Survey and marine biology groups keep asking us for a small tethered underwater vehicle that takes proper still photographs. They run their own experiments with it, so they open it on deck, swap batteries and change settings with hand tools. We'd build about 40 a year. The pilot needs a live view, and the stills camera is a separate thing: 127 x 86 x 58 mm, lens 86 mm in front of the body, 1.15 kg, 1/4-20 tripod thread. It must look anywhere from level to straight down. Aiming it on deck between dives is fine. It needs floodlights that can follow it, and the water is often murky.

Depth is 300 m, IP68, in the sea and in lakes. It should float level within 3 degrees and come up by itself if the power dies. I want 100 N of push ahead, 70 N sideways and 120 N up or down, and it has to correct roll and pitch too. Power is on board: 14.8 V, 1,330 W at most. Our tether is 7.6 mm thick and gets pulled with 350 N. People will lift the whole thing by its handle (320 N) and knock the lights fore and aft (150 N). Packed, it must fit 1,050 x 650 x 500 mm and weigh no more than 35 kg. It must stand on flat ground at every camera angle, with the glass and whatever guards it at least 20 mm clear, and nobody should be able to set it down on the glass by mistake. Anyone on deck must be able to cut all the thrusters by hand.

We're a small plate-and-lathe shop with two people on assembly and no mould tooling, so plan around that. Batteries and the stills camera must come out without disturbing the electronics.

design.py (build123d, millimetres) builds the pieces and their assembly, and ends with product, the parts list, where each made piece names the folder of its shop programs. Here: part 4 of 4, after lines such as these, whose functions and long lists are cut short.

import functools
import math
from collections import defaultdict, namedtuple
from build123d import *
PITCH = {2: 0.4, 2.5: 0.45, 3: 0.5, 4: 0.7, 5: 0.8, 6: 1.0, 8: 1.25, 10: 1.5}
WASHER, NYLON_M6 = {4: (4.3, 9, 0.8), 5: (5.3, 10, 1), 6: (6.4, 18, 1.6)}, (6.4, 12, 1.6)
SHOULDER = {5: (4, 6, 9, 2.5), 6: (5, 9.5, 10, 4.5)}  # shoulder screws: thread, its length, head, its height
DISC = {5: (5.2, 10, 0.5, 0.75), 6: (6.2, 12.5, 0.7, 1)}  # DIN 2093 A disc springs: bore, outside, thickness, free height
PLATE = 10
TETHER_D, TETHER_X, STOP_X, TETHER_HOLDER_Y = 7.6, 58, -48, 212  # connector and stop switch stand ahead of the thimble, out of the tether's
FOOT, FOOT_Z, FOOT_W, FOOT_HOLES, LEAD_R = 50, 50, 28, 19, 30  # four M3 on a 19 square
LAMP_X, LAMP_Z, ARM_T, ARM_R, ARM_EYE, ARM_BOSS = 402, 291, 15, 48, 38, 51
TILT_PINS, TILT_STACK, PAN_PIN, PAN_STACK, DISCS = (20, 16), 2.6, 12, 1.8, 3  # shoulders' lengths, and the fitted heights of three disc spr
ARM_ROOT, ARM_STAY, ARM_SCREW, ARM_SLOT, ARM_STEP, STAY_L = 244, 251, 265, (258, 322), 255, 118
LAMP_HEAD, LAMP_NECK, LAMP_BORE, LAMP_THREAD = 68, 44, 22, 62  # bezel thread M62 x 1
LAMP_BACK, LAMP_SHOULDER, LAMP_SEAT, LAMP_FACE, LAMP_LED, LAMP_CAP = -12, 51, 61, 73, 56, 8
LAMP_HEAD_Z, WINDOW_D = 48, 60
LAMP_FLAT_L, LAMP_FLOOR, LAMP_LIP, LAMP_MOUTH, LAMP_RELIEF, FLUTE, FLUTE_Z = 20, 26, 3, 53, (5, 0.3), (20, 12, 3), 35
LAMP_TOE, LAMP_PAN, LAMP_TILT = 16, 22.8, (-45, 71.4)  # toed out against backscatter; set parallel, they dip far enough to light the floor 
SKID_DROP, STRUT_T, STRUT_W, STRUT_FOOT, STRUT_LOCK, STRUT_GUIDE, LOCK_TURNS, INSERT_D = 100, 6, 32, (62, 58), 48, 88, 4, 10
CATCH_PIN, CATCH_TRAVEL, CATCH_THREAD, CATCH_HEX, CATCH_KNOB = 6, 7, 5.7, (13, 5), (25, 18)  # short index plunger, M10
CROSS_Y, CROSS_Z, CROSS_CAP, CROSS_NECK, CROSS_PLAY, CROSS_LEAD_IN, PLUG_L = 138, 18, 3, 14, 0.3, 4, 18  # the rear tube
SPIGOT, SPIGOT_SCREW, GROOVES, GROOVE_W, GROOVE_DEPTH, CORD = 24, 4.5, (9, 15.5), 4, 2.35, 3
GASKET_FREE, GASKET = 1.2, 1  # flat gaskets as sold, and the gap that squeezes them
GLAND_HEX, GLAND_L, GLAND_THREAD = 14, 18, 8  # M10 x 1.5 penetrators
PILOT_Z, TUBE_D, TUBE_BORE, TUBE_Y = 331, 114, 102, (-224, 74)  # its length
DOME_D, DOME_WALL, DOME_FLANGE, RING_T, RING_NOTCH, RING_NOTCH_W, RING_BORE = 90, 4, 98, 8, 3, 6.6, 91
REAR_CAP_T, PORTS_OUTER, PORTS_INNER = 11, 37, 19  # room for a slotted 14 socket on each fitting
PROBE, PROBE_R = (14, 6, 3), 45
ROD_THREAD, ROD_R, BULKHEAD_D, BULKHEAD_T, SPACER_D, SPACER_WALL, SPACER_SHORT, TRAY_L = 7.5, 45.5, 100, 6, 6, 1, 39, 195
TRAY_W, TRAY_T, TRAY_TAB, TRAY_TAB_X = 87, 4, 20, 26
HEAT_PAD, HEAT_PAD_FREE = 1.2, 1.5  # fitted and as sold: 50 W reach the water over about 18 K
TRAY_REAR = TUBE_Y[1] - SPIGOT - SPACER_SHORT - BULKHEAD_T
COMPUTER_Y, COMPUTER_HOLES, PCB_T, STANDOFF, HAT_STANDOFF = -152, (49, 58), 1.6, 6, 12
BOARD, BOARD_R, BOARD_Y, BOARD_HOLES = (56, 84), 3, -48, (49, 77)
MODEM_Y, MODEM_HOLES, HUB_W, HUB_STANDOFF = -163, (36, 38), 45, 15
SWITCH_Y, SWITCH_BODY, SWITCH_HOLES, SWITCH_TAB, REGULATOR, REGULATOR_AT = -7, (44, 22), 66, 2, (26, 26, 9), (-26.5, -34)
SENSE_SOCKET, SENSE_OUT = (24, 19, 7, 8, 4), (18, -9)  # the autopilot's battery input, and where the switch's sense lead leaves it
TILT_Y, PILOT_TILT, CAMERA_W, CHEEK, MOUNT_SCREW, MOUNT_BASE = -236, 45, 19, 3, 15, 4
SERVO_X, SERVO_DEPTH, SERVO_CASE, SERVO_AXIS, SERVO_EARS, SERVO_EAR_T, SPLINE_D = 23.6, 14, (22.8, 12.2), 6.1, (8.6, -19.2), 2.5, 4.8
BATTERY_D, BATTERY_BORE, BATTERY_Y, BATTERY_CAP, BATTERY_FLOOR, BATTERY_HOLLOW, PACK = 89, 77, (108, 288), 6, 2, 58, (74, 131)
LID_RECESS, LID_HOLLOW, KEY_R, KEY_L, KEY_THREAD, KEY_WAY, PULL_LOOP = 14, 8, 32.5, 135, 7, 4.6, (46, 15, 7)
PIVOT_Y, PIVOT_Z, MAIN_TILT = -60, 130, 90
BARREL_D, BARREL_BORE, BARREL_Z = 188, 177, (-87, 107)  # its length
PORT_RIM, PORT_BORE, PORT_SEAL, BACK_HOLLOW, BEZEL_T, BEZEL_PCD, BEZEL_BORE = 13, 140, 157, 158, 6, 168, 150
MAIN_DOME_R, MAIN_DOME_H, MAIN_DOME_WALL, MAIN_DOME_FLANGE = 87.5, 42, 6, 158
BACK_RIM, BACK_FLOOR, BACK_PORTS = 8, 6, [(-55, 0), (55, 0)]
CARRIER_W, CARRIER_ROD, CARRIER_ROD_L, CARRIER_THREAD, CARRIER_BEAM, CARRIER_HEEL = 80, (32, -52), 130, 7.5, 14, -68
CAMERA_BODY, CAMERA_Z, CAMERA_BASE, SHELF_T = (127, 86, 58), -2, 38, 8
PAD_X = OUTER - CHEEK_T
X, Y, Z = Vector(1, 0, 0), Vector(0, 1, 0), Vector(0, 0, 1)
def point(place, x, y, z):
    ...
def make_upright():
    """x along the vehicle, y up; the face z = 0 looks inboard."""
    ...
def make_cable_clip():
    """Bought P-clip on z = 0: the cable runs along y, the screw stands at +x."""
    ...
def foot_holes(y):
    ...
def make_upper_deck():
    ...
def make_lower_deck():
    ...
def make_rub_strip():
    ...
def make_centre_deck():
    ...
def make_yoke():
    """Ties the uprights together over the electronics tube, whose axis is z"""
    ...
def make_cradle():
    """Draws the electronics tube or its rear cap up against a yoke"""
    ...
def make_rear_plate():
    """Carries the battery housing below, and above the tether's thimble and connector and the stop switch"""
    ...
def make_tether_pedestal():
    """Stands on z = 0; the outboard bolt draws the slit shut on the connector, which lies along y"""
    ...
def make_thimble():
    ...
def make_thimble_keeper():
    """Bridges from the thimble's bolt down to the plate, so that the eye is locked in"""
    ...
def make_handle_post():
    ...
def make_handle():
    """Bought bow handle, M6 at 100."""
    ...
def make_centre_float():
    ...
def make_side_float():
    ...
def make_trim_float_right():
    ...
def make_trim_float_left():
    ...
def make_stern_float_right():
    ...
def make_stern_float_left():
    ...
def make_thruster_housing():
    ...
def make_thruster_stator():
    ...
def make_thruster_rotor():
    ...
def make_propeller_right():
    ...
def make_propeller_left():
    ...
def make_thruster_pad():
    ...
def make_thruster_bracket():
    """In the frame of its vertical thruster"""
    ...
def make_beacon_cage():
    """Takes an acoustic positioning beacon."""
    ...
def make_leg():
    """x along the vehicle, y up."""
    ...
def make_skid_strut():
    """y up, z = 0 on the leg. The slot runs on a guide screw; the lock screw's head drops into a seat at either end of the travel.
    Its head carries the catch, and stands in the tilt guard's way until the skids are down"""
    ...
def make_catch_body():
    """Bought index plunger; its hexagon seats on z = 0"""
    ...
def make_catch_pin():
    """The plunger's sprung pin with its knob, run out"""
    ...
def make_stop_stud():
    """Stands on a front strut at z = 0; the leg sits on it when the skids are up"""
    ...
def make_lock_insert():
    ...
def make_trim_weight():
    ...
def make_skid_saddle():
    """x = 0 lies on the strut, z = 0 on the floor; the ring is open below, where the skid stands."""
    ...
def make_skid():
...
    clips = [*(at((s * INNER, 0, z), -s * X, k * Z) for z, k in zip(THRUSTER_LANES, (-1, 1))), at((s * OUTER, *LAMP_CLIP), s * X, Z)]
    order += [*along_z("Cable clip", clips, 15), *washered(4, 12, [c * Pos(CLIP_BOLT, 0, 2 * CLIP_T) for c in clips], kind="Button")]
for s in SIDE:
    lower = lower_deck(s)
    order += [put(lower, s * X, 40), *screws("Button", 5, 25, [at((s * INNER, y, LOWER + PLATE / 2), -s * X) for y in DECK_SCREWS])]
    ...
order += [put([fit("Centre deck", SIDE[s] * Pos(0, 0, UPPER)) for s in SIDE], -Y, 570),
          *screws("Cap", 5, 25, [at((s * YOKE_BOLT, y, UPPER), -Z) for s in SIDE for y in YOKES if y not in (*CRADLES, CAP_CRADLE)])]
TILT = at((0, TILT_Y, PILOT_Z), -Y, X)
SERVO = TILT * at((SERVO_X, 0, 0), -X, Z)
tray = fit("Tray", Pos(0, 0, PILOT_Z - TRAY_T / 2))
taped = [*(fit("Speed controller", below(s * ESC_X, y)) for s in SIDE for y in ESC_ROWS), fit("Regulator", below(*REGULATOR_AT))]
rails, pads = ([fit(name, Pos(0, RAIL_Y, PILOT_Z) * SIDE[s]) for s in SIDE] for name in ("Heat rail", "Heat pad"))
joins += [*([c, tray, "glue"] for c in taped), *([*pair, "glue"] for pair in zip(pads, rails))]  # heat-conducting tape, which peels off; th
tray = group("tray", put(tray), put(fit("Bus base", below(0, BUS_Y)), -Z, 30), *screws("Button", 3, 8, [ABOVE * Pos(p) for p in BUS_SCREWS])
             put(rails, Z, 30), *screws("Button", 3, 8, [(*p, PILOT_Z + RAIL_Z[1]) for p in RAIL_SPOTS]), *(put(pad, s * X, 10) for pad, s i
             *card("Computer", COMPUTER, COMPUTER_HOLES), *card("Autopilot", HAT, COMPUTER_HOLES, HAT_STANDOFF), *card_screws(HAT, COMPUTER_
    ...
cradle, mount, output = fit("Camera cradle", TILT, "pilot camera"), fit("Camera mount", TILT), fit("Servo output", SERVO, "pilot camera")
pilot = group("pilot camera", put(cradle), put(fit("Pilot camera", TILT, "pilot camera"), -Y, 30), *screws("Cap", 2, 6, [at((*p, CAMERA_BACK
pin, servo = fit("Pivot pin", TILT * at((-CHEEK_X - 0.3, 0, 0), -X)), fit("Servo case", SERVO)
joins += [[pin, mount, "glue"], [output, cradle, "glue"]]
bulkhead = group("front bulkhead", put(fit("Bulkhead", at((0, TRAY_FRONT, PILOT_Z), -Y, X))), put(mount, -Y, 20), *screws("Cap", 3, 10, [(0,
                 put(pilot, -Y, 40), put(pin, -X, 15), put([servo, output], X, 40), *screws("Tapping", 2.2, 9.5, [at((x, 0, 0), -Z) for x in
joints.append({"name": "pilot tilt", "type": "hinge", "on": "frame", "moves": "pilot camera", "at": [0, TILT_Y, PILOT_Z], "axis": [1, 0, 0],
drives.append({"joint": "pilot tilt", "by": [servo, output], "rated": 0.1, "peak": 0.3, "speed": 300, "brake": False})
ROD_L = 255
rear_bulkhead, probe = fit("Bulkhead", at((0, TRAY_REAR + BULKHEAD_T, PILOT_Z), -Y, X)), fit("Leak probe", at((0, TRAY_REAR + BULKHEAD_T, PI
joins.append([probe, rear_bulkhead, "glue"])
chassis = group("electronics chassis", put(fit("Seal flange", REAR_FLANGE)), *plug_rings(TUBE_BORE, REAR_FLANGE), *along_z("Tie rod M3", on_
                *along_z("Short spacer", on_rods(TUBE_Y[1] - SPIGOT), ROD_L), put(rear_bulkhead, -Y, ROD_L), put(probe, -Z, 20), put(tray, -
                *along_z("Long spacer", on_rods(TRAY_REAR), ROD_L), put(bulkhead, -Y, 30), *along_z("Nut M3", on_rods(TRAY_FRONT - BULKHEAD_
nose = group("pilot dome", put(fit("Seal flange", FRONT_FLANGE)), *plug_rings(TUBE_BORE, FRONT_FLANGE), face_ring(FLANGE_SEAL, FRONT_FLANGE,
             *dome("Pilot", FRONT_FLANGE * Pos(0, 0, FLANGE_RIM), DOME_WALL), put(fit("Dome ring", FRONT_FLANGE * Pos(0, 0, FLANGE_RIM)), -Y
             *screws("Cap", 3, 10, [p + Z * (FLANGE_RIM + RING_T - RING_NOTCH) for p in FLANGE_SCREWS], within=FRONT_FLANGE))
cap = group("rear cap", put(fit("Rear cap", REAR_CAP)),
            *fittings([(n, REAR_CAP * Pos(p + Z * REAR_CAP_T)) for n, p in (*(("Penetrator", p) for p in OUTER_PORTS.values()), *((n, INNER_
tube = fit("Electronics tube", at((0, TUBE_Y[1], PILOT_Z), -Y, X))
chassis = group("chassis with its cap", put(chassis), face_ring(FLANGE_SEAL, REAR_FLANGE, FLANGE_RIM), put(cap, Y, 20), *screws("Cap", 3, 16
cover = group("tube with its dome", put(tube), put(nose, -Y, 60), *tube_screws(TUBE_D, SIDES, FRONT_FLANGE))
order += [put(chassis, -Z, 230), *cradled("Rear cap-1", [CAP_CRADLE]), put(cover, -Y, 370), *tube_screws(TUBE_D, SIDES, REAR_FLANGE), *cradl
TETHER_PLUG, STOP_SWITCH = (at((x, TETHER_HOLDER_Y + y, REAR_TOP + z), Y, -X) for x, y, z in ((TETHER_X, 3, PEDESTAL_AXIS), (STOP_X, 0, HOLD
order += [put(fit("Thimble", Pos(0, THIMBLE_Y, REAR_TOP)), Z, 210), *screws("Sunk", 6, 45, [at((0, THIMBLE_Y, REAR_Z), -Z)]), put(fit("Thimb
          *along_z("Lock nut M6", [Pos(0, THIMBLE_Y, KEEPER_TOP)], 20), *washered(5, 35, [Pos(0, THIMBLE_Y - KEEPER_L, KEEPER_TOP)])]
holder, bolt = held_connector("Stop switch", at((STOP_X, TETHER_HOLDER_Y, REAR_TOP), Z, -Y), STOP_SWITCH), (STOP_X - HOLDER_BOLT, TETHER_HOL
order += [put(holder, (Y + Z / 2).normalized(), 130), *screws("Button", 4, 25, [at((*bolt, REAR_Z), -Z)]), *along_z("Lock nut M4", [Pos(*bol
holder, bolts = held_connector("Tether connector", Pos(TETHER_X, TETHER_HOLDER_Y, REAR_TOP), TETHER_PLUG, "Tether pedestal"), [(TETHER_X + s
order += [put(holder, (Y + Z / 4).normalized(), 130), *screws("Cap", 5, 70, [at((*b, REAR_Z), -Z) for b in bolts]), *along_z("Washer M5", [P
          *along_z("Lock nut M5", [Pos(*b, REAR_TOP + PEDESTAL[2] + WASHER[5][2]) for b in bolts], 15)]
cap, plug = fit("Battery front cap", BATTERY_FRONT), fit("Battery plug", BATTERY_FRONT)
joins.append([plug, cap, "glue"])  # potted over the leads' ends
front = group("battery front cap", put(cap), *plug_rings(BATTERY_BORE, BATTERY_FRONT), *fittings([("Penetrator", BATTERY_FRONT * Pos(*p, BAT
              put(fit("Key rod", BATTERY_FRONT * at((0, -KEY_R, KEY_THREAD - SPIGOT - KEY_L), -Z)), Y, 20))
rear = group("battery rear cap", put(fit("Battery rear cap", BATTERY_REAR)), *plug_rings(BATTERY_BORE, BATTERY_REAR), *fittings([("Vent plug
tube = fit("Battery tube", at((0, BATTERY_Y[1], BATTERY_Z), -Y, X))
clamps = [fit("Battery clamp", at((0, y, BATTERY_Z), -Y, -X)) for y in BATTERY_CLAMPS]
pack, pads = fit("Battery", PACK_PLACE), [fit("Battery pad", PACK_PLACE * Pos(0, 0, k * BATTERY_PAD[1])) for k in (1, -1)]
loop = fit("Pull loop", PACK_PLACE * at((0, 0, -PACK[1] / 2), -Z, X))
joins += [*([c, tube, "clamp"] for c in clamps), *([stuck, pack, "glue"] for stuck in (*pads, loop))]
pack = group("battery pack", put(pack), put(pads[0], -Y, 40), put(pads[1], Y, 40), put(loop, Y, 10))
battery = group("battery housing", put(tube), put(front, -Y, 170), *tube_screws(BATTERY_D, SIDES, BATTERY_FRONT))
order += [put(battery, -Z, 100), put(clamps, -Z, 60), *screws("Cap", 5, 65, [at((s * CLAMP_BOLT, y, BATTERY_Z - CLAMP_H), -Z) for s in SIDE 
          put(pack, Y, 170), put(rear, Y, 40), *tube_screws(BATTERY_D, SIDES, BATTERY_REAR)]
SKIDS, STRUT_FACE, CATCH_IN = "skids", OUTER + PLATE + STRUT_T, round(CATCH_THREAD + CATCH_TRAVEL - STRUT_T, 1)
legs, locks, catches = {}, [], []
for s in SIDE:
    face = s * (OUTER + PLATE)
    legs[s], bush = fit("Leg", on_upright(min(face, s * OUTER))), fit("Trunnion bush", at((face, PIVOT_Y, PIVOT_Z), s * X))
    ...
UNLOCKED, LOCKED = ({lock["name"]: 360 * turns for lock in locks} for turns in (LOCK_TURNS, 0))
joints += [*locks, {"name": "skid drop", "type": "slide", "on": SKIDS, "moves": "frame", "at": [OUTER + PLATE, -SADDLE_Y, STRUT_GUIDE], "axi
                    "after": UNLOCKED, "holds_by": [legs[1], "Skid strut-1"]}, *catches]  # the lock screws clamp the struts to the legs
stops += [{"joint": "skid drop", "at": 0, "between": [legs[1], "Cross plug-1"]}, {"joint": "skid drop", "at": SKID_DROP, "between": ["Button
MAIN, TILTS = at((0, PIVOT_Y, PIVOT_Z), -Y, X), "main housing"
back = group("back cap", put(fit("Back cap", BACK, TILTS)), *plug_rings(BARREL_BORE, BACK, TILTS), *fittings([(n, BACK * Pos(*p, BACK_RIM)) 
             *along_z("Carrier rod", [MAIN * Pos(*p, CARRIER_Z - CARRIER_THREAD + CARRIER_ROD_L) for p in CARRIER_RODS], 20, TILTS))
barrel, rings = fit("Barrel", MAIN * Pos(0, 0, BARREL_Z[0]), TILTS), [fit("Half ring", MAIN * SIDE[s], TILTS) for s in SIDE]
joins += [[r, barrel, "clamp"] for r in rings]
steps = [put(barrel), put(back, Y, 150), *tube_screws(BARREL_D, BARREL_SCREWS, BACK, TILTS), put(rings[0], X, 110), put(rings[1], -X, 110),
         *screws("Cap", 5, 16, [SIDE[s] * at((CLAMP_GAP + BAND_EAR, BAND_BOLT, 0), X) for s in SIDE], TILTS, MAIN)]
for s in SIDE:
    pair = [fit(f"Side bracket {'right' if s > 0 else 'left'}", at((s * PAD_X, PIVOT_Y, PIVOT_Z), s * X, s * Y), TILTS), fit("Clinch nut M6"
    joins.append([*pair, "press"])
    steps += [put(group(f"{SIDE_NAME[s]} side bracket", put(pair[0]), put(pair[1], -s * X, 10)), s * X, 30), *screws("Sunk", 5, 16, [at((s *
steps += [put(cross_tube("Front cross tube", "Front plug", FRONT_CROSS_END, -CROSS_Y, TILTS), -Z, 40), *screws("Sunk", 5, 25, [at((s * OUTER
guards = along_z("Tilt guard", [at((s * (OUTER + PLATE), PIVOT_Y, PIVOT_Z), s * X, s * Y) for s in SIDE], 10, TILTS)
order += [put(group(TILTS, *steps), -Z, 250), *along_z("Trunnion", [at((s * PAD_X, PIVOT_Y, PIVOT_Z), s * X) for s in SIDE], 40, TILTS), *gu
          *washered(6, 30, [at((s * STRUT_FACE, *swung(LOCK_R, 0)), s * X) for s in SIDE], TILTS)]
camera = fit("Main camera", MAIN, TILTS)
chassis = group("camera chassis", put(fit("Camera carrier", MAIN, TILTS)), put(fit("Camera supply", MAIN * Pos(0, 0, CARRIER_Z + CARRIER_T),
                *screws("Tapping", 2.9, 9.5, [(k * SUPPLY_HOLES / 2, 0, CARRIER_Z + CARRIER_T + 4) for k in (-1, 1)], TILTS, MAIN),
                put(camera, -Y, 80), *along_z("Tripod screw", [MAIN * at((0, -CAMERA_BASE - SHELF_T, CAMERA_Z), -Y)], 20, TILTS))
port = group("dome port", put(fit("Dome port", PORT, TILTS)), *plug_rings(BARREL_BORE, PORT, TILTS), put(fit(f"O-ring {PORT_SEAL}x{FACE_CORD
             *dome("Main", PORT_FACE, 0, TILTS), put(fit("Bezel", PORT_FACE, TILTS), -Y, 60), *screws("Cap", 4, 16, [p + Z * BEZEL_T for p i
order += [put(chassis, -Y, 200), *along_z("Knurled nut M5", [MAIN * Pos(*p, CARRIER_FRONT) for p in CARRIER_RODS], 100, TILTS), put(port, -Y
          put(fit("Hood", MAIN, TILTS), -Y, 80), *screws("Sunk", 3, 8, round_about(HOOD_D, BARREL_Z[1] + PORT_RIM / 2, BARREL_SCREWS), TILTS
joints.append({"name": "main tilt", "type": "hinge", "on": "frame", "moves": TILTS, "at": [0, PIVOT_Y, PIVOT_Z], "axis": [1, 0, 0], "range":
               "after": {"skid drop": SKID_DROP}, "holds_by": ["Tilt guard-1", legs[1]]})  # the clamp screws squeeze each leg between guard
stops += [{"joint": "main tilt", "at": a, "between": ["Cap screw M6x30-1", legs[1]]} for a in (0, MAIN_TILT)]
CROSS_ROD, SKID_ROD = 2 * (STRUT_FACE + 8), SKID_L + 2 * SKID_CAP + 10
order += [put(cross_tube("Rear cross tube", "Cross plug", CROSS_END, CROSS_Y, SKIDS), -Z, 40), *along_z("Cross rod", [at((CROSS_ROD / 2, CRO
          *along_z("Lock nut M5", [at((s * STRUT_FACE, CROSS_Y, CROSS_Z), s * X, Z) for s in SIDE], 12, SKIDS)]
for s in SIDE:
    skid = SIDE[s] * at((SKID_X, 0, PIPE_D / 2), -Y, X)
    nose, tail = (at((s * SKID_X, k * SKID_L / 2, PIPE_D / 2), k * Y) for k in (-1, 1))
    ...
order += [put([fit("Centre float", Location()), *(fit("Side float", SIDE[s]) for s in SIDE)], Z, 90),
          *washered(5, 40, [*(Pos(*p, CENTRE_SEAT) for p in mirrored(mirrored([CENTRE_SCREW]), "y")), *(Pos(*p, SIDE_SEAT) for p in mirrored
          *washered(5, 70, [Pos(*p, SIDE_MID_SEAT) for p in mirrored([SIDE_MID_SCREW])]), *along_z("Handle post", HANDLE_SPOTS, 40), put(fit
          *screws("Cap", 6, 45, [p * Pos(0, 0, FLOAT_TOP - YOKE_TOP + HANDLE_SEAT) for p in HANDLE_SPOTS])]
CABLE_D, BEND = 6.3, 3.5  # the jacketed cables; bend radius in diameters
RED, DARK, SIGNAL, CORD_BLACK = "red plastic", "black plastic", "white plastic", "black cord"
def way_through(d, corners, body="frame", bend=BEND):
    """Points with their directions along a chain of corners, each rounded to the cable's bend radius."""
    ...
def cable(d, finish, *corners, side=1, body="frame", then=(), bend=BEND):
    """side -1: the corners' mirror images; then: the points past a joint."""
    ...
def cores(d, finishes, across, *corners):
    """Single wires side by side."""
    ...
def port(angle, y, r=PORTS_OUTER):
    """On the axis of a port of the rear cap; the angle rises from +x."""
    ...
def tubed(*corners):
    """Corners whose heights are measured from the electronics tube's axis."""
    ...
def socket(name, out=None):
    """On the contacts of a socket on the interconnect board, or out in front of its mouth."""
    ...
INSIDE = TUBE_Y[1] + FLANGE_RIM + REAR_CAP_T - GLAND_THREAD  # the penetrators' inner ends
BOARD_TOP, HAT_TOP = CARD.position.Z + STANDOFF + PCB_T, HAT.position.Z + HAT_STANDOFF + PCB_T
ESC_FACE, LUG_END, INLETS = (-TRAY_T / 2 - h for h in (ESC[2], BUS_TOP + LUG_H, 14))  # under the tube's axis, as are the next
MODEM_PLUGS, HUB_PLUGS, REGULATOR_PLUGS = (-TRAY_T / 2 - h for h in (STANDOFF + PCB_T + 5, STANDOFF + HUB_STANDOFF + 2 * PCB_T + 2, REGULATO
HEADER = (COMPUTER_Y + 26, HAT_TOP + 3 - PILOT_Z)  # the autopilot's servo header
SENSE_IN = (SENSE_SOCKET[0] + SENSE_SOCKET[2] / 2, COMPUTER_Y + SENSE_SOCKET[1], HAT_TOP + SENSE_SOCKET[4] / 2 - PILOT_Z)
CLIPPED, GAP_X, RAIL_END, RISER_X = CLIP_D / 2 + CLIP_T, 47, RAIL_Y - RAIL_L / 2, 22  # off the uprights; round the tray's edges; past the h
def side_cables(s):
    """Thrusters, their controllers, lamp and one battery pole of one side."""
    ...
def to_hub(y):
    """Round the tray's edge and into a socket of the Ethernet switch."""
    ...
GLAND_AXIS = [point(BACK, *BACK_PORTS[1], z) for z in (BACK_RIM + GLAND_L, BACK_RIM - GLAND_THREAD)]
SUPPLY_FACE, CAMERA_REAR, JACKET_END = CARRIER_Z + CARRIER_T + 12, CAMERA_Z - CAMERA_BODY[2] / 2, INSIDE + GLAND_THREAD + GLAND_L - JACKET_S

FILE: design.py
MODEM_END, ETHERNET, REGULATOR_SIDE = MODEM_Y + 10, (-18, COMPUTER_Y + 52.5, BOARD_TOP + 8 - PILOT_Z), REGULATOR_AT[0] - REGULATOR[0] / 2

# Rail 14.8 V, 90 A peak: battery with its own 100 A fuse, keyed plug, two 8 AWG leads, power switch with its 100 A fuse and current sensor, bolted to the bus bars.
#   The stop switch on the rear plate opens the power switch, which cuts every drive.
#   A three-core sense lead (volts, amps, ground; 0 to 3.3 V for 26 V and 150 A) runs from the power switch to the autopilot's battery input. By it the autopilot holds the whole to 90 A,
#   shows the pilot volts and ampere-hours left, warns at 13.6 V, and stops the thrusters at 12.4 V, before the pack's own cut-off takes the video.
#   Eight thrusters, 17 A each at most, the autopilot limits their sum to 79 A: a 30 A speed controller each, on the bus bars by two short 16 AWG leads, three 16 AWG phases from its plug to the motor, pulses from the autopilot.
# Rail 14.8 V, 11 A (13 A at 12.4 V): bus bars, two 16 AWG leads, the interconnect board's 24 A terminal and 20 A fuse. From there each branch has a fuse of its own: the two lamps (3.6 A, 4.4 A at 12.4 V, 6.3 A fuse each, with a dimming core),
#   the main camera's supply (1.3 A, 3 A fuse), tether interface (0.3 A) and Ethernet switch (0.1 A, 1 A fuse each), the regulator (1.5 A, 4 A fuse) and the servo's converter (0.3 A, 1 A fuse).
# Rail 5 V, 6 A: the regulator on the tray; computer (3 A at most), autopilot (0.3 A), the pilot camera on the computer's USB (0.25 A).
# Rail 5 V, 2 A: the board's converter; the tilt servo (0.8 A stalled, pulses from the autopilot by way of the board) and the leak probe.
# Rail 3.3 V, 20 mA: the autopilot; depth sensor (I2C). Rail 8.4 V, 2 A: the camera supply, for the main camera. Rail 36 V, 1.4 A: each lamp's driver, for its LED.
# Data: the tether's pair to the tether interface; that, the computer and the main camera's bridge each have a port of the Ethernet switch. The tether itself, with its reel and console, ends at the connector.
# The battery's leads leave its front cap and stay inside the frame. The main camera's lead has a loop in the barrel, long enough to draw the carrier out.
cables = [
    *side_cables(1), *side_cables(-1),
    cable(TETHER_D, "yellow plastic", point(TETHER_PLUG, 0, 0, -22), point(TETHER_PLUG, 0, 0, -50), port(0, 166, PORTS_INNER), port(0, JACKET_END, PORTS_INNER)),
    cable(3, "yellow plastic", port(0, JACKET_END, PORTS_INNER), port(0, 72, PORTS_INNER), *tubed((19, 27, -4), (35, 17, -12), (35, -12, -13), (39, -30, -21), (39, -126, -21), (24, -142, MODEM_PLUGS), (24, MODEM_END, MODEM_PLUGS))),
    cable(2, RED, socket("tether interface"), socket("tether interface", 11), *tubed((39, -72, 19), (39, -150, 15), (GAP_X, MODEM_Y, 6), (GAP_X, MODEM_Y, MODEM_PLUGS), (28.5, MODEM_Y, MODEM_PLUGS))),
    cable(2, RED, socket("Ethernet switch"), socket("Ethernet switch", 11), *tubed((-39, -80, 19), (-39, -160, 15), *to_hub(MODEM_Y - 12))),
    cable(1.5, "grey plastic", *tubed((-26, MODEM_END, MODEM_PLUGS), (-26, -146, MODEM_PLUGS), (-38, -146, MODEM_PLUGS), (-38, MODEM_Y - 4, -21), (-33, MODEM_Y - 4, HUB_PLUGS), (-HUB_W / 2, MODEM_Y - 4, HUB_PLUGS)), bend=3),
    cable(1.5, "grey plastic", *tubed(ETHERNET, (ETHERNET[0], -94, ETHERNET[2]), (-34, -94, ETHERNET[2]), (-34, -148, 12), *to_hub(MODEM_Y + 4))),
    cable(2, "grey plastic", port(180, INSIDE, PORTS_INNER), port(180, 72, PORTS_INNER), *tubed((-19, 27, -4), (-35, 17, -12), (-35, -12, -13), (-39, -30, -21), (-39, -140, -21), (-35, MODEM_Y + 12, HUB_PLUGS), (-HUB_W / 2, MODEM_Y + 12, HUB_PLUGS))),
    *cores(1.5, (RED, DARK), Y, socket("regulator"), socket("regulator", GAP_X - BOARD[0] / 2), *tubed(*((x, socket("regulator")[1], REGULATOR_PLUGS) for x in (-GAP_X, REGULATOR_SIDE)))),
    *cores(1.5, (RED, DARK), 0.7 * (X + Y + Z), *tubed(*((x, -31, REGULATOR_PLUGS) for x in (REGULATOR_SIDE, -GAP_X)), (-GAP_X, -31, 12), (-36, -33, 29), (-36, -160, 27), (-28, -176, 27), (-12, -178, HEADER[1]))),
    cable(2, DARK, socket("autopilot"), socket("autopilot", 7), *tubed((35, -104, 16), (35, -160, 22), (28, -176, 27), (12, -178, HEADER[1]))),
    cable(2, "grey plastic", *tubed(*((SENSE_OUT[0], y, SENSE_OUT[1]) for y in (SWITCH_Y - SWITCH_BODY[1] / 2, -31)), (GAP_X, -31, SENSE_OUT[1]), (GAP_X, -31, 12), (37, -33, 28), (37, SENSE_IN[1], 27), SENSE_IN), bend=3),
    cable(1.5, RED, point(SERVO, SERVO_AXIS - SERVO_CASE[0], 0, -12), point(SERVO, -26, 0, -12), *tubed((35, -200, 10), (35, -180, 10), (42, -146, 12), (42, socket("servo")[1] - 10, 12)), socket("servo", 8), socket("servo")),
    {"d": 1.5, "finish": DARK, "through": [["pilot camera", rounded(point(TILT, 0, 0, CAMERA_BACK)), [0, 1, 0]], ["pilot camera", rounded(point(TILT, 0, 0, CAMERA_BACK - CHEEK - 2)), [0, 1, 0]],
                                           *way_through(1.5, [(12, -208, 356), (30, -208, 350), (33, -170, BOARD_TOP + 1.5), (26.5, -170, BOARD_TOP + 1.5)])]},
    *cores(1.2, (RED, DARK, SIGNAL, "green plastic"), X, port(120, INSIDE, PORTS_INNER), port(120, 60, PORTS_INNER), *tubed((-10, 20, 33), (-10, -4, 33), (-2, -90, 34), (-2, -110, HEADER[1]), (-2, HEADER[0] + 4, HEADER[1]))),
    cable(CABLE_D, "black rubber", point(STOP_SWITCH, 0, 0, -22), point(STOP_SWITCH, 0, 0, -50), port(240, 172, PORTS_INNER), port(240, INSIDE, PORTS_INNER)),
    *cores(1.2, (RED, DARK), Z, port(240, INSIDE, PORTS_INNER), port(240, 70, PORTS_INNER), *tubed((-19, 40, INLETS), (-19, SWITCH_Y + SWITCH_BODY[1] / 2, INLETS))),
    *cores(1, (RED, DARK), 0.7 * (X + Y + Z), *tubed((0, 12.5, 3 - PROBE_R), (0, 14, 9), (-24, 17, 12), (-24, TRAY_REAR - 3, 12), (-20, -14, 30), (-34, -60, 20)), socket("leak probe", 7), socket("leak probe")),
    cable(CABLE_D, "black rubber", port(180, INSIDE, PORTS_INNER), port(180, 160, PORTS_INNER), (-60, 165, 262), (-60, 110, 250), then=way_through(CABLE_D, GLAND_AXIS, TILTS)),
    cable(2, RED, port(180, INSIDE, PORTS_INNER), port(180, 66, PORTS_INNER), *tubed((-18, 44, 8), (-32, 20, 12), (-32, TRAY_REAR - 4, 12), (-34, -16, 21), (-35, -36, 21)), socket("main camera", 19), socket("main camera"), bend=3),
    cable(3, DARK, GLAND_AXIS[1], *(point(MAIN, *c) for c in ((-BACK_PORTS[1][0], 0, -62), (-72, -8, -40), (-72, -8, 70), (-72, 16, 70), (-72, 16, -45), (-8, 8, -45), (-8, 8, SUPPLY_FACE))), body=TILTS),
    cable(3, DARK, *(point(MAIN, 8, 8, z) for z in (SUPPLY_FACE, CAMERA_REAR)), body=TILTS),
]


# ---------------------------------------------------------------- pieces
def made(material, finish, *names, **more):
    return {n: {"folder": n.lower().replace(" ", "_"), "material": material, "finish": finish, **more} for n in names}


def bought(name, material, finish, grams, *threads):
    return {"bought": name, "material": material, "finish": finish, "grams": grams, **({"threads": list(threads)} if threads else {})}


def thread(d, start, way, length, male=False, pitch=None):
    return {"male": male, "d": d, "pitch": pitch or PITCH[d], "from": rounded(start), "to": rounded(Vector(start) + way * length)}


def fitting(name, finish, grams):
    return bought(name, "aluminium 7075-T6", finish, grams, thread(10, (0, 0, 0), -Z, GLAND_THREAD, True))

def standard_parts():
    """Screws, nuts, washers and O-rings, by the names of their copies. All metal ones are A4 stainless. Threads in metal without a lock nut get medium threadlocker.
    In plastics, where that would not cure, and in thrusters and dome ring, where it would craze them, the screws have a nylon patch and go in dry."""
    norms = {"Cap screw": "ISO4762", "Button screw": "ISO7380", "Sunk screw": "ISO10642", "Tapping screw": "TAPPING", "Lock nut": "ISO10511", "Nut": "ISO4032", "Dome nut": "DIN1587",
             "Clinch nut": "CLINCH", "Knurled nut": "DIN466", "Washer": "ISO7089", "Nylon washer": "NYLON", "O-ring": "ORING"}
    looks = {"Nylon washer": ("PA6", "black plastic"), "O-ring": ("rubber NBR", "black rubber")}
    found = {name: name.rpartition(" ") for name in places}
    return {name: {"bought": f"{norms[kind]} {size}", **dict(zip(("material", "finish"), looks.get(kind, ("stainless steel 316", "stainless steel"))))} for name, (kind, _, size) in found.items() if kind in norms}


BLACK, ANODISED, STAINLESS = "#1b1b1d plastic", "#1b1b1d anodised aluminium", "stainless steel"
THRUSTER = "underwater thruster with brushless motor, 7 to 20 V, 17 A, 36 N, 76 mm propeller"
CATCH = "short index plunger M10 for 6 mm plate, pin 6, travel 7, spring 8 to 20 N, with rest position, stainless A4"
SERVO_UNIT = "digital micro servo 16 g, metal gears, 5 V, 0.3 N m"
pieces = {
    **made("HDPE", BLACK, "Upright", "Upper deck", "Lower deck", "Centre deck", "Rear plate", "Leg", "Battery saddle", "Battery clamp"),
    **made("PP", BLACK, "Rub strip"),
    **made("acetal (POM)", BLACK, "Yoke", "Lamp arm", "Thimble", "Handle post", "Bus base"),
    **made("foam", "#f2cd05 paint", "Centre float"),
    **made("foam", "#f4731c paint", "Side float"),
    **made("foam", "#8b909b paint", "Trim float right", "Trim float left", "Stern float right", "Stern float left"),
    **made("PVC", "#2b2d33 plastic", "Skid", "Front cross tube", "Rear cross tube", "Skid plug", "Cross plug", "Front plug", "Stop stud", "Bulkhead"),
    **made("PA12", BLACK, "Thruster bracket", "Beacon cage", "Skid saddle", "Connector holder", "Hood", "Camera carrier", "Camera mount", "Thimble keeper", "Tether pedestal"),
    **made("PA12", "#c8242b plastic", "Camera cradle"),
    **made("aluminium 6061-T6", ANODISED, "Cradle", "Thruster pad", "Gimbal ring", "Lamp body", "Lamp bezel", "Lamp cap", "Electronics tube", "Seal flange", "Dome ring", "Rear cap", "Battery tube", "Battery front cap",
           "Battery rear cap", "Barrel", "Dome port", "Bezel", "Back cap", "Half ring", "Side bracket right", "Side bracket left", "Skid strut", "Tilt guard"),
    **made("aluminium 6061-T6", "aluminium", "Tray", "Heat rail", "Short spacer", "Long spacer"),
    **made("stainless steel 316", STAINLESS, "Trim weight", "Trunnion"),
    **made("copper", "tin", "Bus bar"),
    **made("FR4", "green plastic", "Interconnect board"),
    **standard_parts(),
    "Washer M6": bought("large washer ISO7093 M6, 18 x 1.6, stainless", "stainless steel 316", STAINLESS, 2.8),
    **{name: {"bought": f"ROD M{d}x{length}", "material": "stainless steel 316", "finish": STAINLESS}
       for name, d, length in (("Tie rod M3", 3, ROD_L), ("Tie rod M5", 5, SKID_ROD), ("Stay rod", 5, STAY_L), ("Cross rod", 5, CROSS_ROD), ("Carrier rod", 5, CARRIER_ROD_L))},
    "Key rod": {"bought": f"ROD M4x{KEY_L}", "material": "PA6-GF30", "finish": BLACK},  # plastic, as the pack slides on it
    **{f"Shoulder screw {d}x{length}": bought(f"shoulder screw {d} x {length}, M{m} x {reach}, stainless A4", "stainless steel 316", STAINLESS, grams, thread(m, (0, 0, -reach / 4), -Z, 0.75 * reach, True))
       for d, length, grams in ((6, TILT_PINS[0], 8.2), (6, TILT_PINS[1], 7.3), (5, PAN_PIN, 3.5)) for m, reach, *_ in [SHOULDER[d]]},
    **{f"Disc spring {d}": {**bought(f"disc spring DIN 2093 A, {outside} x {bore} x {thick}, stainless", "stainless steel 316", STAINLESS, thick ** 2), "flexible": True} for d, (bore, outside, thick, _) in DISC.items()},
    "Lamp knob": bought("press-on lobed knob 26 for a 10 socket head", "acetal (POM)", BLACK, 8),
    "Lock insert": bought("flanged press-in insert M6, 10 x 9.5, knurled, stainless", "stainless steel 316", STAINLESS, 5, thread(6, (0, 0, 1), -Z, PLATE + 0.5)),
    "Catch body": bought(CATCH, "stainless steel 316", STAINLESS, 7, thread(10, (0, 0, 0), -Z, CATCH_THREAD, True)),
    "Catch pin": bought(CATCH, "stainless pin with a PA6 knob", BLACK, 11),
    "Ring lug": bought("crimp ring lug M3, bent 90 degrees, 1.5 mm2", "copper", "tin", 0.7),
    "Heat pad": bought(f"heat-conducting gap pad {HEAT_PAD_FREE} thick, 3 W/mK, one face sticky and one slick", "silicone", "grey rubber", 9),
    "Pull loop": bought("self-adhesive pull loop of 15 mm tape", "PET", BLACK, 2),
    "Pivot pin": {"bought": "ISO2338 3x8"},
    **{f"Standoff M2.5x{l}": bought(f"male-female hexagon standoff M2.5 x {l} + {TRAY_T}, 5 across flats, brass", "brass", "brass", 0.16 * l, thread(2.5, (0, 0, 0), -Z, TRAY_T, True), thread(2.5, (0, 0, l), -Z, 5))
       for l in (STANDOFF, HAT_STANDOFF, HUB_STANDOFF)},
    "Tripod screw": bought("socket cap screw 1/4-20 x 1/2, stainless", "stainless steel 316", STAINLESS, 6, thread(6.35, (0, 0, 0), -Z, 12.7, True, 1.27)),
    "Trunnion bush": bought("flanged plain bush 12 x 14 x 9, flange 20, plastic", "acetal (POM)", "dark grey plastic", 0.8),
    "Handle": bought("bow handle, 100 between holes, M6, glass-filled nylon", "PA6-GF30", BLACK, 32),
    "Thruster housing": bought(THRUSTER, "PC", "#121214 plastic", 165, *(thread(3, h.position, Y, 8.5) for h in foot_holes(-FOOT))),
    "Thruster stator": bought(THRUSTER, "copper winding in epoxy", "dark grey plastic", 110),
    "Thruster rotor": bought(THRUSTER, "coated steel and magnets", "blackened steel", 75),
    "Propeller right": bought(THRUSTER, "PC", "#35598c plastic", 20),
    "Propeller left": bought(THRUSTER, "PC", "#35598c plastic", 20),
    "Penetrator": fitting("cable penetrator M10 for 6.5 mm cable, 950 m", "#b3242b anodised aluminium", 9),
    "Tether penetrator": fitting("potted cable penetrator M10 for 7.6 mm cable, 4.5 through its shank, 950 m", "#b3242b anodised aluminium", 9),
    "Vent plug": fitting("pressure relief valve with vacuum test port, M10", ANODISED, 8),
    "Blank plug": fitting("blank plug M10", ANODISED, 6),
    "Depth sensor": fitting("pressure and temperature sensor 30 bar, I2C, 3.3 V, M10", "#b3242b anodised aluminium", 9),
    "Stop switch": bought("potted rotary switch 16 with lead, 26 V 1 A, 500 m", "TPU", "#b3242b plastic", 22),
    "Pilot dome": bought("acrylic dome port, 4-inch class, 300 m", "acrylic", "clear", 68),
    "Main dome": bought("glass dome port 147 with a ground conical seat, 300 m", "glass", "clear", 360),
    "Lamp window": bought("toughened glass window 60 x 8", "glass", "clear", 56),
    **{f"{name} gasket": bought(f"self-adhesive flat gasket {d} x {bore} x {GASKET_FREE}", "rubber EPDM", "black rubber", grams)
       for name, d, bore, grams in (("Window", WINDOW_D, LAMP_MOUTH, 1), ("Pilot", DOME_FLANGE, RING_BORE, 1.5), ("Main", MAIN_DOME_FLANGE, BEZEL_BORE, 3))},
    "Ballast lead": bought("barrel lead 170 g, 26.6 x 28.5, coated", "lead", "dark grey plastic", 170),
    "Cable clip": {**bought("nylon P-clip 6 mm, 10 wide, M4, black", "PA6", BLACK, 0.65), "flexible": True},
    "LED": bought("COB LED 32 mm, 36 V 50 W, 7000 lm", "ceramic", "#f1ea3a plastic", 5),
    "LED holder": bought("solderless COB holder ring 49 with two spring contacts and rear-entry push-in terminals", "PBT-GF30", "#2a2a2a plastic", 4),
    "LED driver": bought("potted step-up LED driver, 10 to 17 V in, 36 V 1.4 A out, dimmed by PWM, with thermal cut-back", "epoxy", BLACK, 22),
    "Lamp connector": bought("angled wet connector pair, 3 poles, 10 A", "TPU", "#b3242b plastic", 18),
    "Tether connector": bought("wet-mate tether connector, 4 poles", "TPU", BLACK, 30),
    "Computer": bought("single-board computer 85 x 56, 5 V 1.5 A, 3 A peak", "FR4", "green plastic", 46),
    "Autopilot": bought("autopilot board with gyros, compass, battery sense input and 16 PWM outputs, 5 V", "FR4", "blue plastic", 28),
    "Tether interface": bought("tether Ethernet interface, one pair, 7 to 28 V", "FR4", "blue plastic", 40),
    "Ethernet switch": bought("Ethernet switch board 45 x 45, 4 ports, 7 to 40 V, 1 W", "FR4", "green plastic", 16),
    "Regulator": bought("step-down regulator module, 7 to 26 V in, 5 V 6 A out", "FR4", "green plastic", 14),
    "Power switch": bought("solid-state power switch with voltage and current sense output, 100 A fuse and M5 output tabs, 7 to 26 V", "FR4", BLACK, 55),
    "Leak probe": bought("self-adhesive leak probe with sponge tip", "FR4", "white plastic", 1),
    "Speed controller": bought("reversing brushless speed controller with 3-pole screw plug, 7 to 26 V, 30 A", "FR4", "blue plastic", 20),
    "Battery": bought("lithium-ion battery pack 14.8 V 15.6 Ah, 130 A peak, with keyway, protection board, 100 A fuse and thermistor", "cells in a plastic holder and shrink sleeve", "blue plastic", 1150),
    "Battery plug": bought("keyed anti-spark battery plug, 2 poles, 110 A", "PA6", BLACK, 20),
    "Battery pad": bought("self-adhesive foam tape 20 x 2", "foam", "black rubber", 1),
    "Servo case": bought(SERVO_UNIT, "PA6-GF30", BLACK, 15),
    "Servo output": bought(SERVO_UNIT, "brass", "brass", 1),
    "Pilot camera": bought("low-light camera module 1080p, 19 x 19, 5 V, with M12 lens", "aluminium", BLACK, 14, *(thread(2, (*p, CAMERA_BACK), Z, 4.5) for p in CAMERA_SCREWS)),
    "Main camera": bought("mirrorless camera with wide-angle lens, 8.4 V", "magnesium and glass", BLACK, 1150, thread(6.35, (0, -CAMERA_BASE, CAMERA_Z), Y, 6.5, pitch=1.27)),
    "Camera supply": bought("isolated camera supply 8.4 V 2 A with Ethernet bridge, 9 to 18 V in", "FR4", "blue plastic", 30),
}
for name, d, start, length, male in (("Lamp body", LAMP_THREAD, LAMP_SEAT, 7, True), ("Lamp bezel", LAMP_THREAD, LAMP_SEAT + 4, 14, False), ("Trunnion", 8, -2.5, TRUNNION_THREAD - 2.5, True)):
    pieces[name]["threads"] = [thread(d, (0, 0, start), -Z, length, male, PITCH.get(d, 1))]
pieces["Seal flange"]["threads"] = [thread(3, p - Z * SPIGOT, Z, ROD_THREAD) for p in TIE_RODS]
pieces["Front plug"]["threads"] = [thread(5, (0, 0, CROSS_CAP), -Z, CROSS_CAP + PLUG_L)]
pieces["Half ring"]["threads"] = [thread(8, (PAD_X, 0, 0), -X, PAD_X - BARREL_D / 2)]

SPIN = 3600
HORIZONTALS, VERTICALS = ([j["name"] for j in joints if j["name"].endswith(kind)] for kind in ("horizontal", "vertical"))

if __name__ == "__main__":
    def copies(name, piece):
        return [place * piece for place in places[name]]

    assembly = Compound(children=[
        *copies("Upright", make_upright()),  # Upright
        *copies("Yoke", make_yoke()),  # Yoke
        *copies("Rear plate", make_rear_plate()),  # Rear plate
        *copies("Battery saddle", make_battery_saddle()),  # Battery saddle
        *copies("Lower deck", make_lower_deck()),  # Lower deck
        *copies("Rub strip", make_rub_strip()),  # Rub strip
        *copies("Thruster pad", make_thruster_pad()),  # Thruster pad
        *copies("Trim float right", make_trim_float_right()),  # Trim float right
        *copies("Lamp body", make_lamp_body()),  # Lamp body
        *copies("Lamp bezel", make_lamp_bezel()),  # Lamp bezel
        *copies("Lamp cap", make_lamp_cap()),  # Lamp cap
        *copies("Lamp arm", make_lamp_arm()),  # Lamp arm
        *copies("Gimbal ring", make_gimbal_ring()),  # Gimbal ring
        *copies("Connector holder", make_connector_holder()),  # Connector holder
        *copies("Upper deck", make_upper_deck()),  # Upper deck
        *copies("Thruster bracket", make_thruster_bracket()),  # Thruster bracket
        *copies("Beacon cage", make_beacon_cage()),  # Beacon cage
        *copies("Trim float left", make_trim_float_left()),  # Trim float left
        *copies("Stern float right", make_stern_float_right()),  # Stern float right
        *copies("Stern float left", make_stern_float_left()),  # Stern float left
        *copies("Centre deck", make_centre_deck()),  # Centre deck
        *copies("Tray", make_tray()),  # Tray
        *copies("Heat rail", make_heat_rail()),  # Heat rail
        *copies("Interconnect board", make_interconnect_board()),  # Interconnect board
        *copies("Bus base", make_bus_base()),  # Bus base
        *copies("Bus bar", make_bus_bar()),  # Bus bar
        *copies("Camera cradle", make_camera_cradle()),  # Camera cradle
        *copies("Camera mount", make_camera_mount()),  # Camera mount
        *copies("Bulkhead", make_bulkhead()),  # Bulkhead
        *copies("Seal flange", make_seal_flange()),  # Seal flange
        *copies("Short spacer", make_short_spacer()),  # Short spacer
        *copies("Long spacer", make_long_spacer()),  # Long spacer
        *copies("Dome ring", make_dome_ring()),  # Dome ring
        *copies("Rear cap", make_rear_cap()),  # Rear cap
        *copies("Electronics tube", make_electronics_tube()),  # Electronics tube
        *copies("Cradle", make_cradle()),  # Cradle
        *copies("Thimble", make_thimble()),  # Thimble
        *copies("Thimble keeper", make_thimble_keeper()),  # Thimble keeper
        *copies("Battery front cap", make_battery_front_cap()),  # Battery front cap
        *copies("Battery rear cap", make_battery_rear_cap()),  # Battery rear cap
        *copies("Battery tube", make_battery_tube()),  # Battery tube
        *copies("Battery clamp", make_battery_clamp()),  # Battery clamp
        *copies("Skid plug", make_skid_plug()),  # Skid plug
        *copies("Skid", make_skid()),  # Skid
        *copies("Leg", make_leg()),  # Leg
        *copies("Trim weight", make_trim_weight()),  # Trim weight
        *copies("Skid saddle", make_skid_saddle()),  # Skid saddle
        *copies("Skid strut", make_skid_strut()),  # Skid strut
        *copies("Rear cross tube", make_rear_cross_tube()),  # Rear cross tube
        *copies("Cross plug", make_cross_plug()),  # Cross plug
        *copies("Dome port", make_dome_port()),  # Dome port
        *copies("Bezel", make_bezel()),  # Bezel
        *copies("Back cap", make_back_cap()),  # Back cap
        *copies("Camera carrier", make_camera_carrier()),  # Camera carrier
        *copies("Barrel", make_barrel()),  # Barrel
        *copies("Half ring", make_half_ring()),  # Half ring
        *copies("Hood", make_hood()),  # Hood
        *copies("Front cross tube", make_front_cross_tube()),  # Front cross tube
        *copies("Side bracket right", make_side_bracket_right()),  # Side bracket right
        *copies("Side bracket left", make_side_bracket_left()),  # Side bracket left
        *copies("Trunnion", make_trunnion()),  # Trunnion
        *copies("Centre float", make_centre_float()),  # Centre float
        *copies("Side float", make_side_float()),  # Side float
        *copies("Handle post", make_handle_post()),  # Handle post
        *copies("Front plug", make_front_plug()),  # Front plug
        *copies("Stop stud", make_stop_stud()),  # Stop stud
        *copies("Tilt guard", make_tilt_guard()),  # Tilt guard
        *copies("Tether pedestal", make_tether_pedestal()),  # Tether pedestal
        *copies("Cable clip", make_cable_clip()),  # Cable clip
        *copies("Thruster housing", make_thruster_housing()),  # Thruster housing
        *copies("Thruster stator", make_thruster_stator()),  # Thruster stator
        *copies("Thruster rotor", make_thruster_rotor()),  # Thruster rotor
        *copies("Propeller left", make_propeller_left()),  # Propeller left
        *copies("Propeller right", make_propeller_right()),  # Propeller right
        *copies("LED driver", make_led_driver()),  # LED driver
        *copies("Lamp window", make_lamp_window()),  # Lamp window
        *copies("Window gasket", make_window_gasket()),  # Window gasket
        *copies("LED", make_led()),  # LED
        *copies("LED holder", make_led_holder()),  # LED holder
        *copies("Penetrator", make_penetrator()),  # Penetrator
        *copies("Lamp connector", make_lamp_connector()),  # Lamp connector
        *copies("Lamp knob", make_lamp_knob()),  # Lamp knob
        *copies("Speed controller", make_speed_controller()),  # Speed controller
        *copies("Computer", make_computer()),  # Computer
        *copies("Autopilot", make_autopilot()),  # Autopilot
        *copies("Tether interface", make_tether_interface()),  # Tether interface
        *copies("Ethernet switch", make_ethernet_switch()),  # Ethernet switch
        *copies("Regulator", make_regulator()),  # Regulator
        *copies("Heat pad", make_heat_pad()),  # Heat pad
        *copies("Ring lug", make_ring_lug()),  # Ring lug
        *copies("Power switch", make_power_switch()),  # Power switch
        *copies("Servo output", make_servo_output()),  # Servo output
        *copies("Pilot camera", make_pilot_camera()),  # Pilot camera
        *copies("Pivot pin", make_pin()),  # Pivot pin
        *copies("Servo case", make_servo_case()),  # Servo case
        *copies("Leak probe", make_leak_probe()),  # Leak probe
        *copies("Pilot dome", make_pilot_dome()),  # Pilot dome
        *copies("Pilot gasket", make_pilot_gasket()),  # Pilot gasket
        *copies("Depth sensor", make_depth_sensor()),  # Depth sensor
        *copies("Vent plug", make_vent_plug()),  # Vent plug
        *copies("Tether penetrator", make_tether_penetrator()),  # Tether penetrator
        *copies("Blank plug", make_blank_plug()),  # Blank plug
        *copies("Tether connector", make_tether_connector()),  # Tether connector
        *copies("Stop switch", make_stop_switch()),  # Stop switch
        *copies("Battery plug", make_battery_plug()),  # Battery plug
        *copies("Battery", make_battery()),  # Battery
        *copies("Battery pad", make_battery_pad()),  # Battery pad
        *copies("Pull loop", make_pull_loop()),  # Pull loop
        *copies("Ballast lead", make_ballast_lead()),  # Ballast lead
        *copies("Trunnion bush", make_bush()),  # Trunnion bush
        *copies("Lock insert", make_lock_insert()),  # Lock insert
        *copies("Catch body", make_catch_body()),  # Catch body
        *copies("Catch pin", make_catch_pin()),  # Catch pin
        *copies("Main dome", make_main_dome()),  # Main dome
        *copies("Main gasket", make_main_gasket()),  # Main gasket
        *copies("Main camera", make_main_camera()),  # Main camera
        *copies("Camera supply", make_camera_supply()),  # Camera supply
        *copies("Handle", make_handle()),  # Handle
        *copies("Button screw M2.5x6", make_button_screw(2.5, 6)),  # Button screw M2.5x6
        *copies("Button screw M3x8", make_button_screw(3, 8)),  # Button screw M3x8
        *copies("Button screw M4x12", make_button_screw(4, 12)),  # Button screw M4x12
        *copies("Button screw M4x20", make_button_screw(4, 20)),  # Button screw M4x20
        *copies("Button screw M4x25", make_button_screw(4, 25)),  # Button screw M4x25
        *copies("Button screw M4x30", make_button_screw(4, 30)),  # Button screw M4x30
        *copies("Button screw M5x10", make_button_screw(5, 10)),  # Button screw M5x10
        *copies("Button screw M5x25", make_button_screw(5, 25)),  # Button screw M5x25
        *copies("Button screw M5x30", make_button_screw(5, 30)),  # Button screw M5x30
        *copies("Button screw M6x25", make_button_screw(6, 25)),  # Button screw M6x25
        *copies("Cap screw M2.5x8", make_cap_screw(2.5, 8)),  # Cap screw M2.5x8
        *copies("Cap screw M2x6", make_cap_screw(2, 6)),  # Cap screw M2x6
        *copies("Cap screw M3x10", make_cap_screw(3, 10)),  # Cap screw M3x10
        *copies("Cap screw M3x12", make_cap_screw(3, 12)),  # Cap screw M3x12

        *copies("Cap screw M3x16", make_cap_screw(3, 16)),  # Cap screw M3x16
        *copies("Cap screw M3x8", make_cap_screw(3, 8)),  # Cap screw M3x8
        *copies("Cap screw M4x16", make_cap_screw(4, 16)),  # Cap screw M4x16
        *copies("Cap screw M5x16", make_cap_screw(5, 16)),  # Cap screw M5x16
        *copies("Cap screw M5x25", make_cap_screw(5, 25)),  # Cap screw M5x25
        *copies("Cap screw M5x30", make_cap_screw(5, 30)),  # Cap screw M5x30
        *copies("Cap screw M5x35", make_cap_screw(5, 35)),  # Cap screw M5x35
        *copies("Cap screw M5x40", make_cap_screw(5, 40)),  # Cap screw M5x40
        *copies("Cap screw M5x65", make_cap_screw(5, 65)),  # Cap screw M5x65
        *copies("Cap screw M5x70", make_cap_screw(5, 70)),  # Cap screw M5x70
        *copies("Cap screw M6x30", make_cap_screw(6, 30)),  # Cap screw M6x30
        *copies("Cap screw M6x45", make_cap_screw(6, 45)),  # Cap screw M6x45
        *copies("Carrier rod", make_rod(5, CARRIER_ROD_L)),  # Carrier rod
        *copies("Clinch nut M6", make_clinch_nut()),  # Clinch nut M6
        *copies("Cross rod", make_rod(5, CROSS_ROD)),  # Cross rod
        *copies("Disc spring 5", make_disc_spring(5)),  # Disc spring 5
        *copies("Disc spring 6", make_disc_spring(6)),  # Disc spring 6
        *copies("Dome nut M5", make_dome_nut()),  # Dome nut M5
        *copies("Key rod", make_rod(4, KEY_L)),  # Key rod
        *copies("Knurled nut M5", make_knurled_nut()),  # Knurled nut M5
        *copies("Lock nut M4", make_nut(4)),  # Lock nut M4
        *copies("Lock nut M5", make_nut(5)),  # Lock nut M5
        *copies("Lock nut M6", make_nut(6)),  # Lock nut M6
        *copies("Nut M3", make_nut(3)),  # Nut M3
        *copies("Nylon washer M5", make_washer(*WASHER[5])),  # Nylon washer M5
        *copies("Nylon washer M6", make_washer(*NYLON_M6)),  # Nylon washer M6
        *copies("O-ring 10x1.5", make_o_ring(10, 1.5)),  # O-ring 10x1.5
        *copies("O-ring 157x2", make_o_ring(157, 2)),  # O-ring 157x2
        *copies("O-ring 170x3", make_plug_ring(BARREL_BORE)),  # O-ring 170x3
        *copies("O-ring 25x2", make_o_ring(25, 2)),  # O-ring 25x2
        *copies("O-ring 53x2", make_o_ring(53, 2)),  # O-ring 53x2
        *copies("O-ring 72x3", make_plug_ring(BATTERY_BORE)),  # O-ring 72x3
        *copies("O-ring 89x2", make_o_ring(89, 2)),  # O-ring 89x2
        *copies("O-ring 96x3", make_plug_ring(TUBE_BORE)),  # O-ring 96x3
        *copies("Shoulder screw 5x12", make_shoulder_screw(5, 12)),  # Shoulder screw 5x12
        *copies("Shoulder screw 6x16", make_shoulder_screw(6, 16)),  # Shoulder screw 6x16
        *copies("Shoulder screw 6x20", make_shoulder_screw(6, 20)),  # Shoulder screw 6x20
        *copies("Standoff M2.5x12", make_standoff(12)),  # Standoff M2.5x12
        *copies("Standoff M2.5x15", make_standoff(15)),  # Standoff M2.5x15
        *copies("Standoff M2.5x6", make_standoff(6)),  # Standoff M2.5x6
        *copies("Stay rod", make_rod(5, STAY_L)),  # Stay rod
        *copies("Sunk screw M3x10", make_sunk_screw(3, 10)),  # Sunk screw M3x10
        *copies("Sunk screw M3x12", make_sunk_screw(3, 12)),  # Sunk screw M3x12
        *copies("Sunk screw M3x20", make_sunk_screw(3, 20)),  # Sunk screw M3x20
        *copies("Sunk screw M3x8", make_sunk_screw(3, 8)),  # Sunk screw M3x8
        *copies("Sunk screw M4x16", make_sunk_screw(4, 16)),  # Sunk screw M4x16
        *copies("Sunk screw M5x16", make_sunk_screw(5, 16)),  # Sunk screw M5x16
        *copies("Sunk screw M5x20", make_sunk_screw(5, 20)),  # Sunk screw M5x20
        *copies("Sunk screw M5x25", make_sunk_screw(5, 25)),  # Sunk screw M5x25
        *copies("Sunk screw M5x30", make_sunk_screw(5, 30)),  # Sunk screw M5x30
        *copies("Sunk screw M6x16", make_sunk_screw(6, 16)),  # Sunk screw M6x16
        *copies("Sunk screw M6x45", make_sunk_screw(6, 45)),  # Sunk screw M6x45
        *copies("Tapping screw 2.2x9.5", make_tapping_screw(2.2, 9.5)),  # Tapping screw 2.2x9.5
        *copies("Tapping screw 2.9x9.5", make_tapping_screw(2.9, 9.5)),  # Tapping screw 2.9x9.5
        *copies("Tapping screw 4.2x16", make_tapping_screw(4.2, 16)),  # Tapping screw 4.2x16
        *copies("Tie rod M3", make_rod(3, ROD_L)),  # Tie rod M3
        *copies("Tie rod M5", make_rod(5, SKID_ROD)),  # Tie rod M5
        *copies("Tripod screw", make_tripod_screw()),  # Tripod screw
        *copies("Washer M4", make_washer(*WASHER[4])),  # Washer M4
        *copies("Washer M5", make_washer(*WASHER[5])),  # Washer M5
        *copies("Washer M6", make_washer(*WASHER[6])),  # Washer M6
    ])

    product = {
        "name": "Inspection ROV with imaging skid",
        "yearly": 40,
        "pieces": pieces,
        "bodies": dict(bodies),
        "joins": joins,
        "joints": joints,
        "stops": stops,
        "drives": drives,
        "tools": [{"on": camera, "at": [0, PIVOT_Y - BARREL_Z[1], PIVOT_Z], "payload_kg": 0}],
        "balances": True,
        "cables": cables,
        "order": order,
        "show": [
            {"light": True, "seconds": 0.3},
            {"move": {**{j: SPIN for j in VERTICALS}, "pilot tilt": PILOT_TILT}, "seconds": 1},
            {"move": {**{j: SPIN for j in HORIZONTALS}, "pilot tilt": -PILOT_TILT}, "seconds": 1},
            {"move": UNLOCKED, "seconds": 0.3},
            {"move": {"skid drop": SKID_DROP}, "seconds": 0.8},
            {"move": {catch["name"]: CATCH_IN for catch in catches}, "seconds": 0.1},
            {"move": {**LOCKED, **{f"{side} lamp pan": -s * LAMP_TOE for s, side in SIDE_NAME.items()}}, "seconds": 0.3},
            {"move": {"main tilt": MAIN_TILT, **{f"{side} lamp tilt": LAMP_TILT[1] for side in SIDE_NAME.values()}}, "seconds": 1.3},
            {"move": {"pilot tilt": 0, **{j: 2 * SPIN for j in HORIZONTALS + VERTICALS}}, "seconds": 1.3},
        ],
        "spec": {"grams": 27000,
                 "size": [916, 585, 452], "volts": 14.8, "watts": 1330, "ip": 68,
                 "loads": [{"on": "Handle-1", "newtons": 320, "way": [0, 0, 1]}, {"on": "Thimble-1", "newtons": 350, "way": [0, 1, 0]},
                           {"on": "Lamp arm-1", "newtons": 150, "way": [0, 1, 0], "at": [LAMP_X, -ARM_T / 2, LAMP_Z + ARM_EYE + 5]}]},
    }
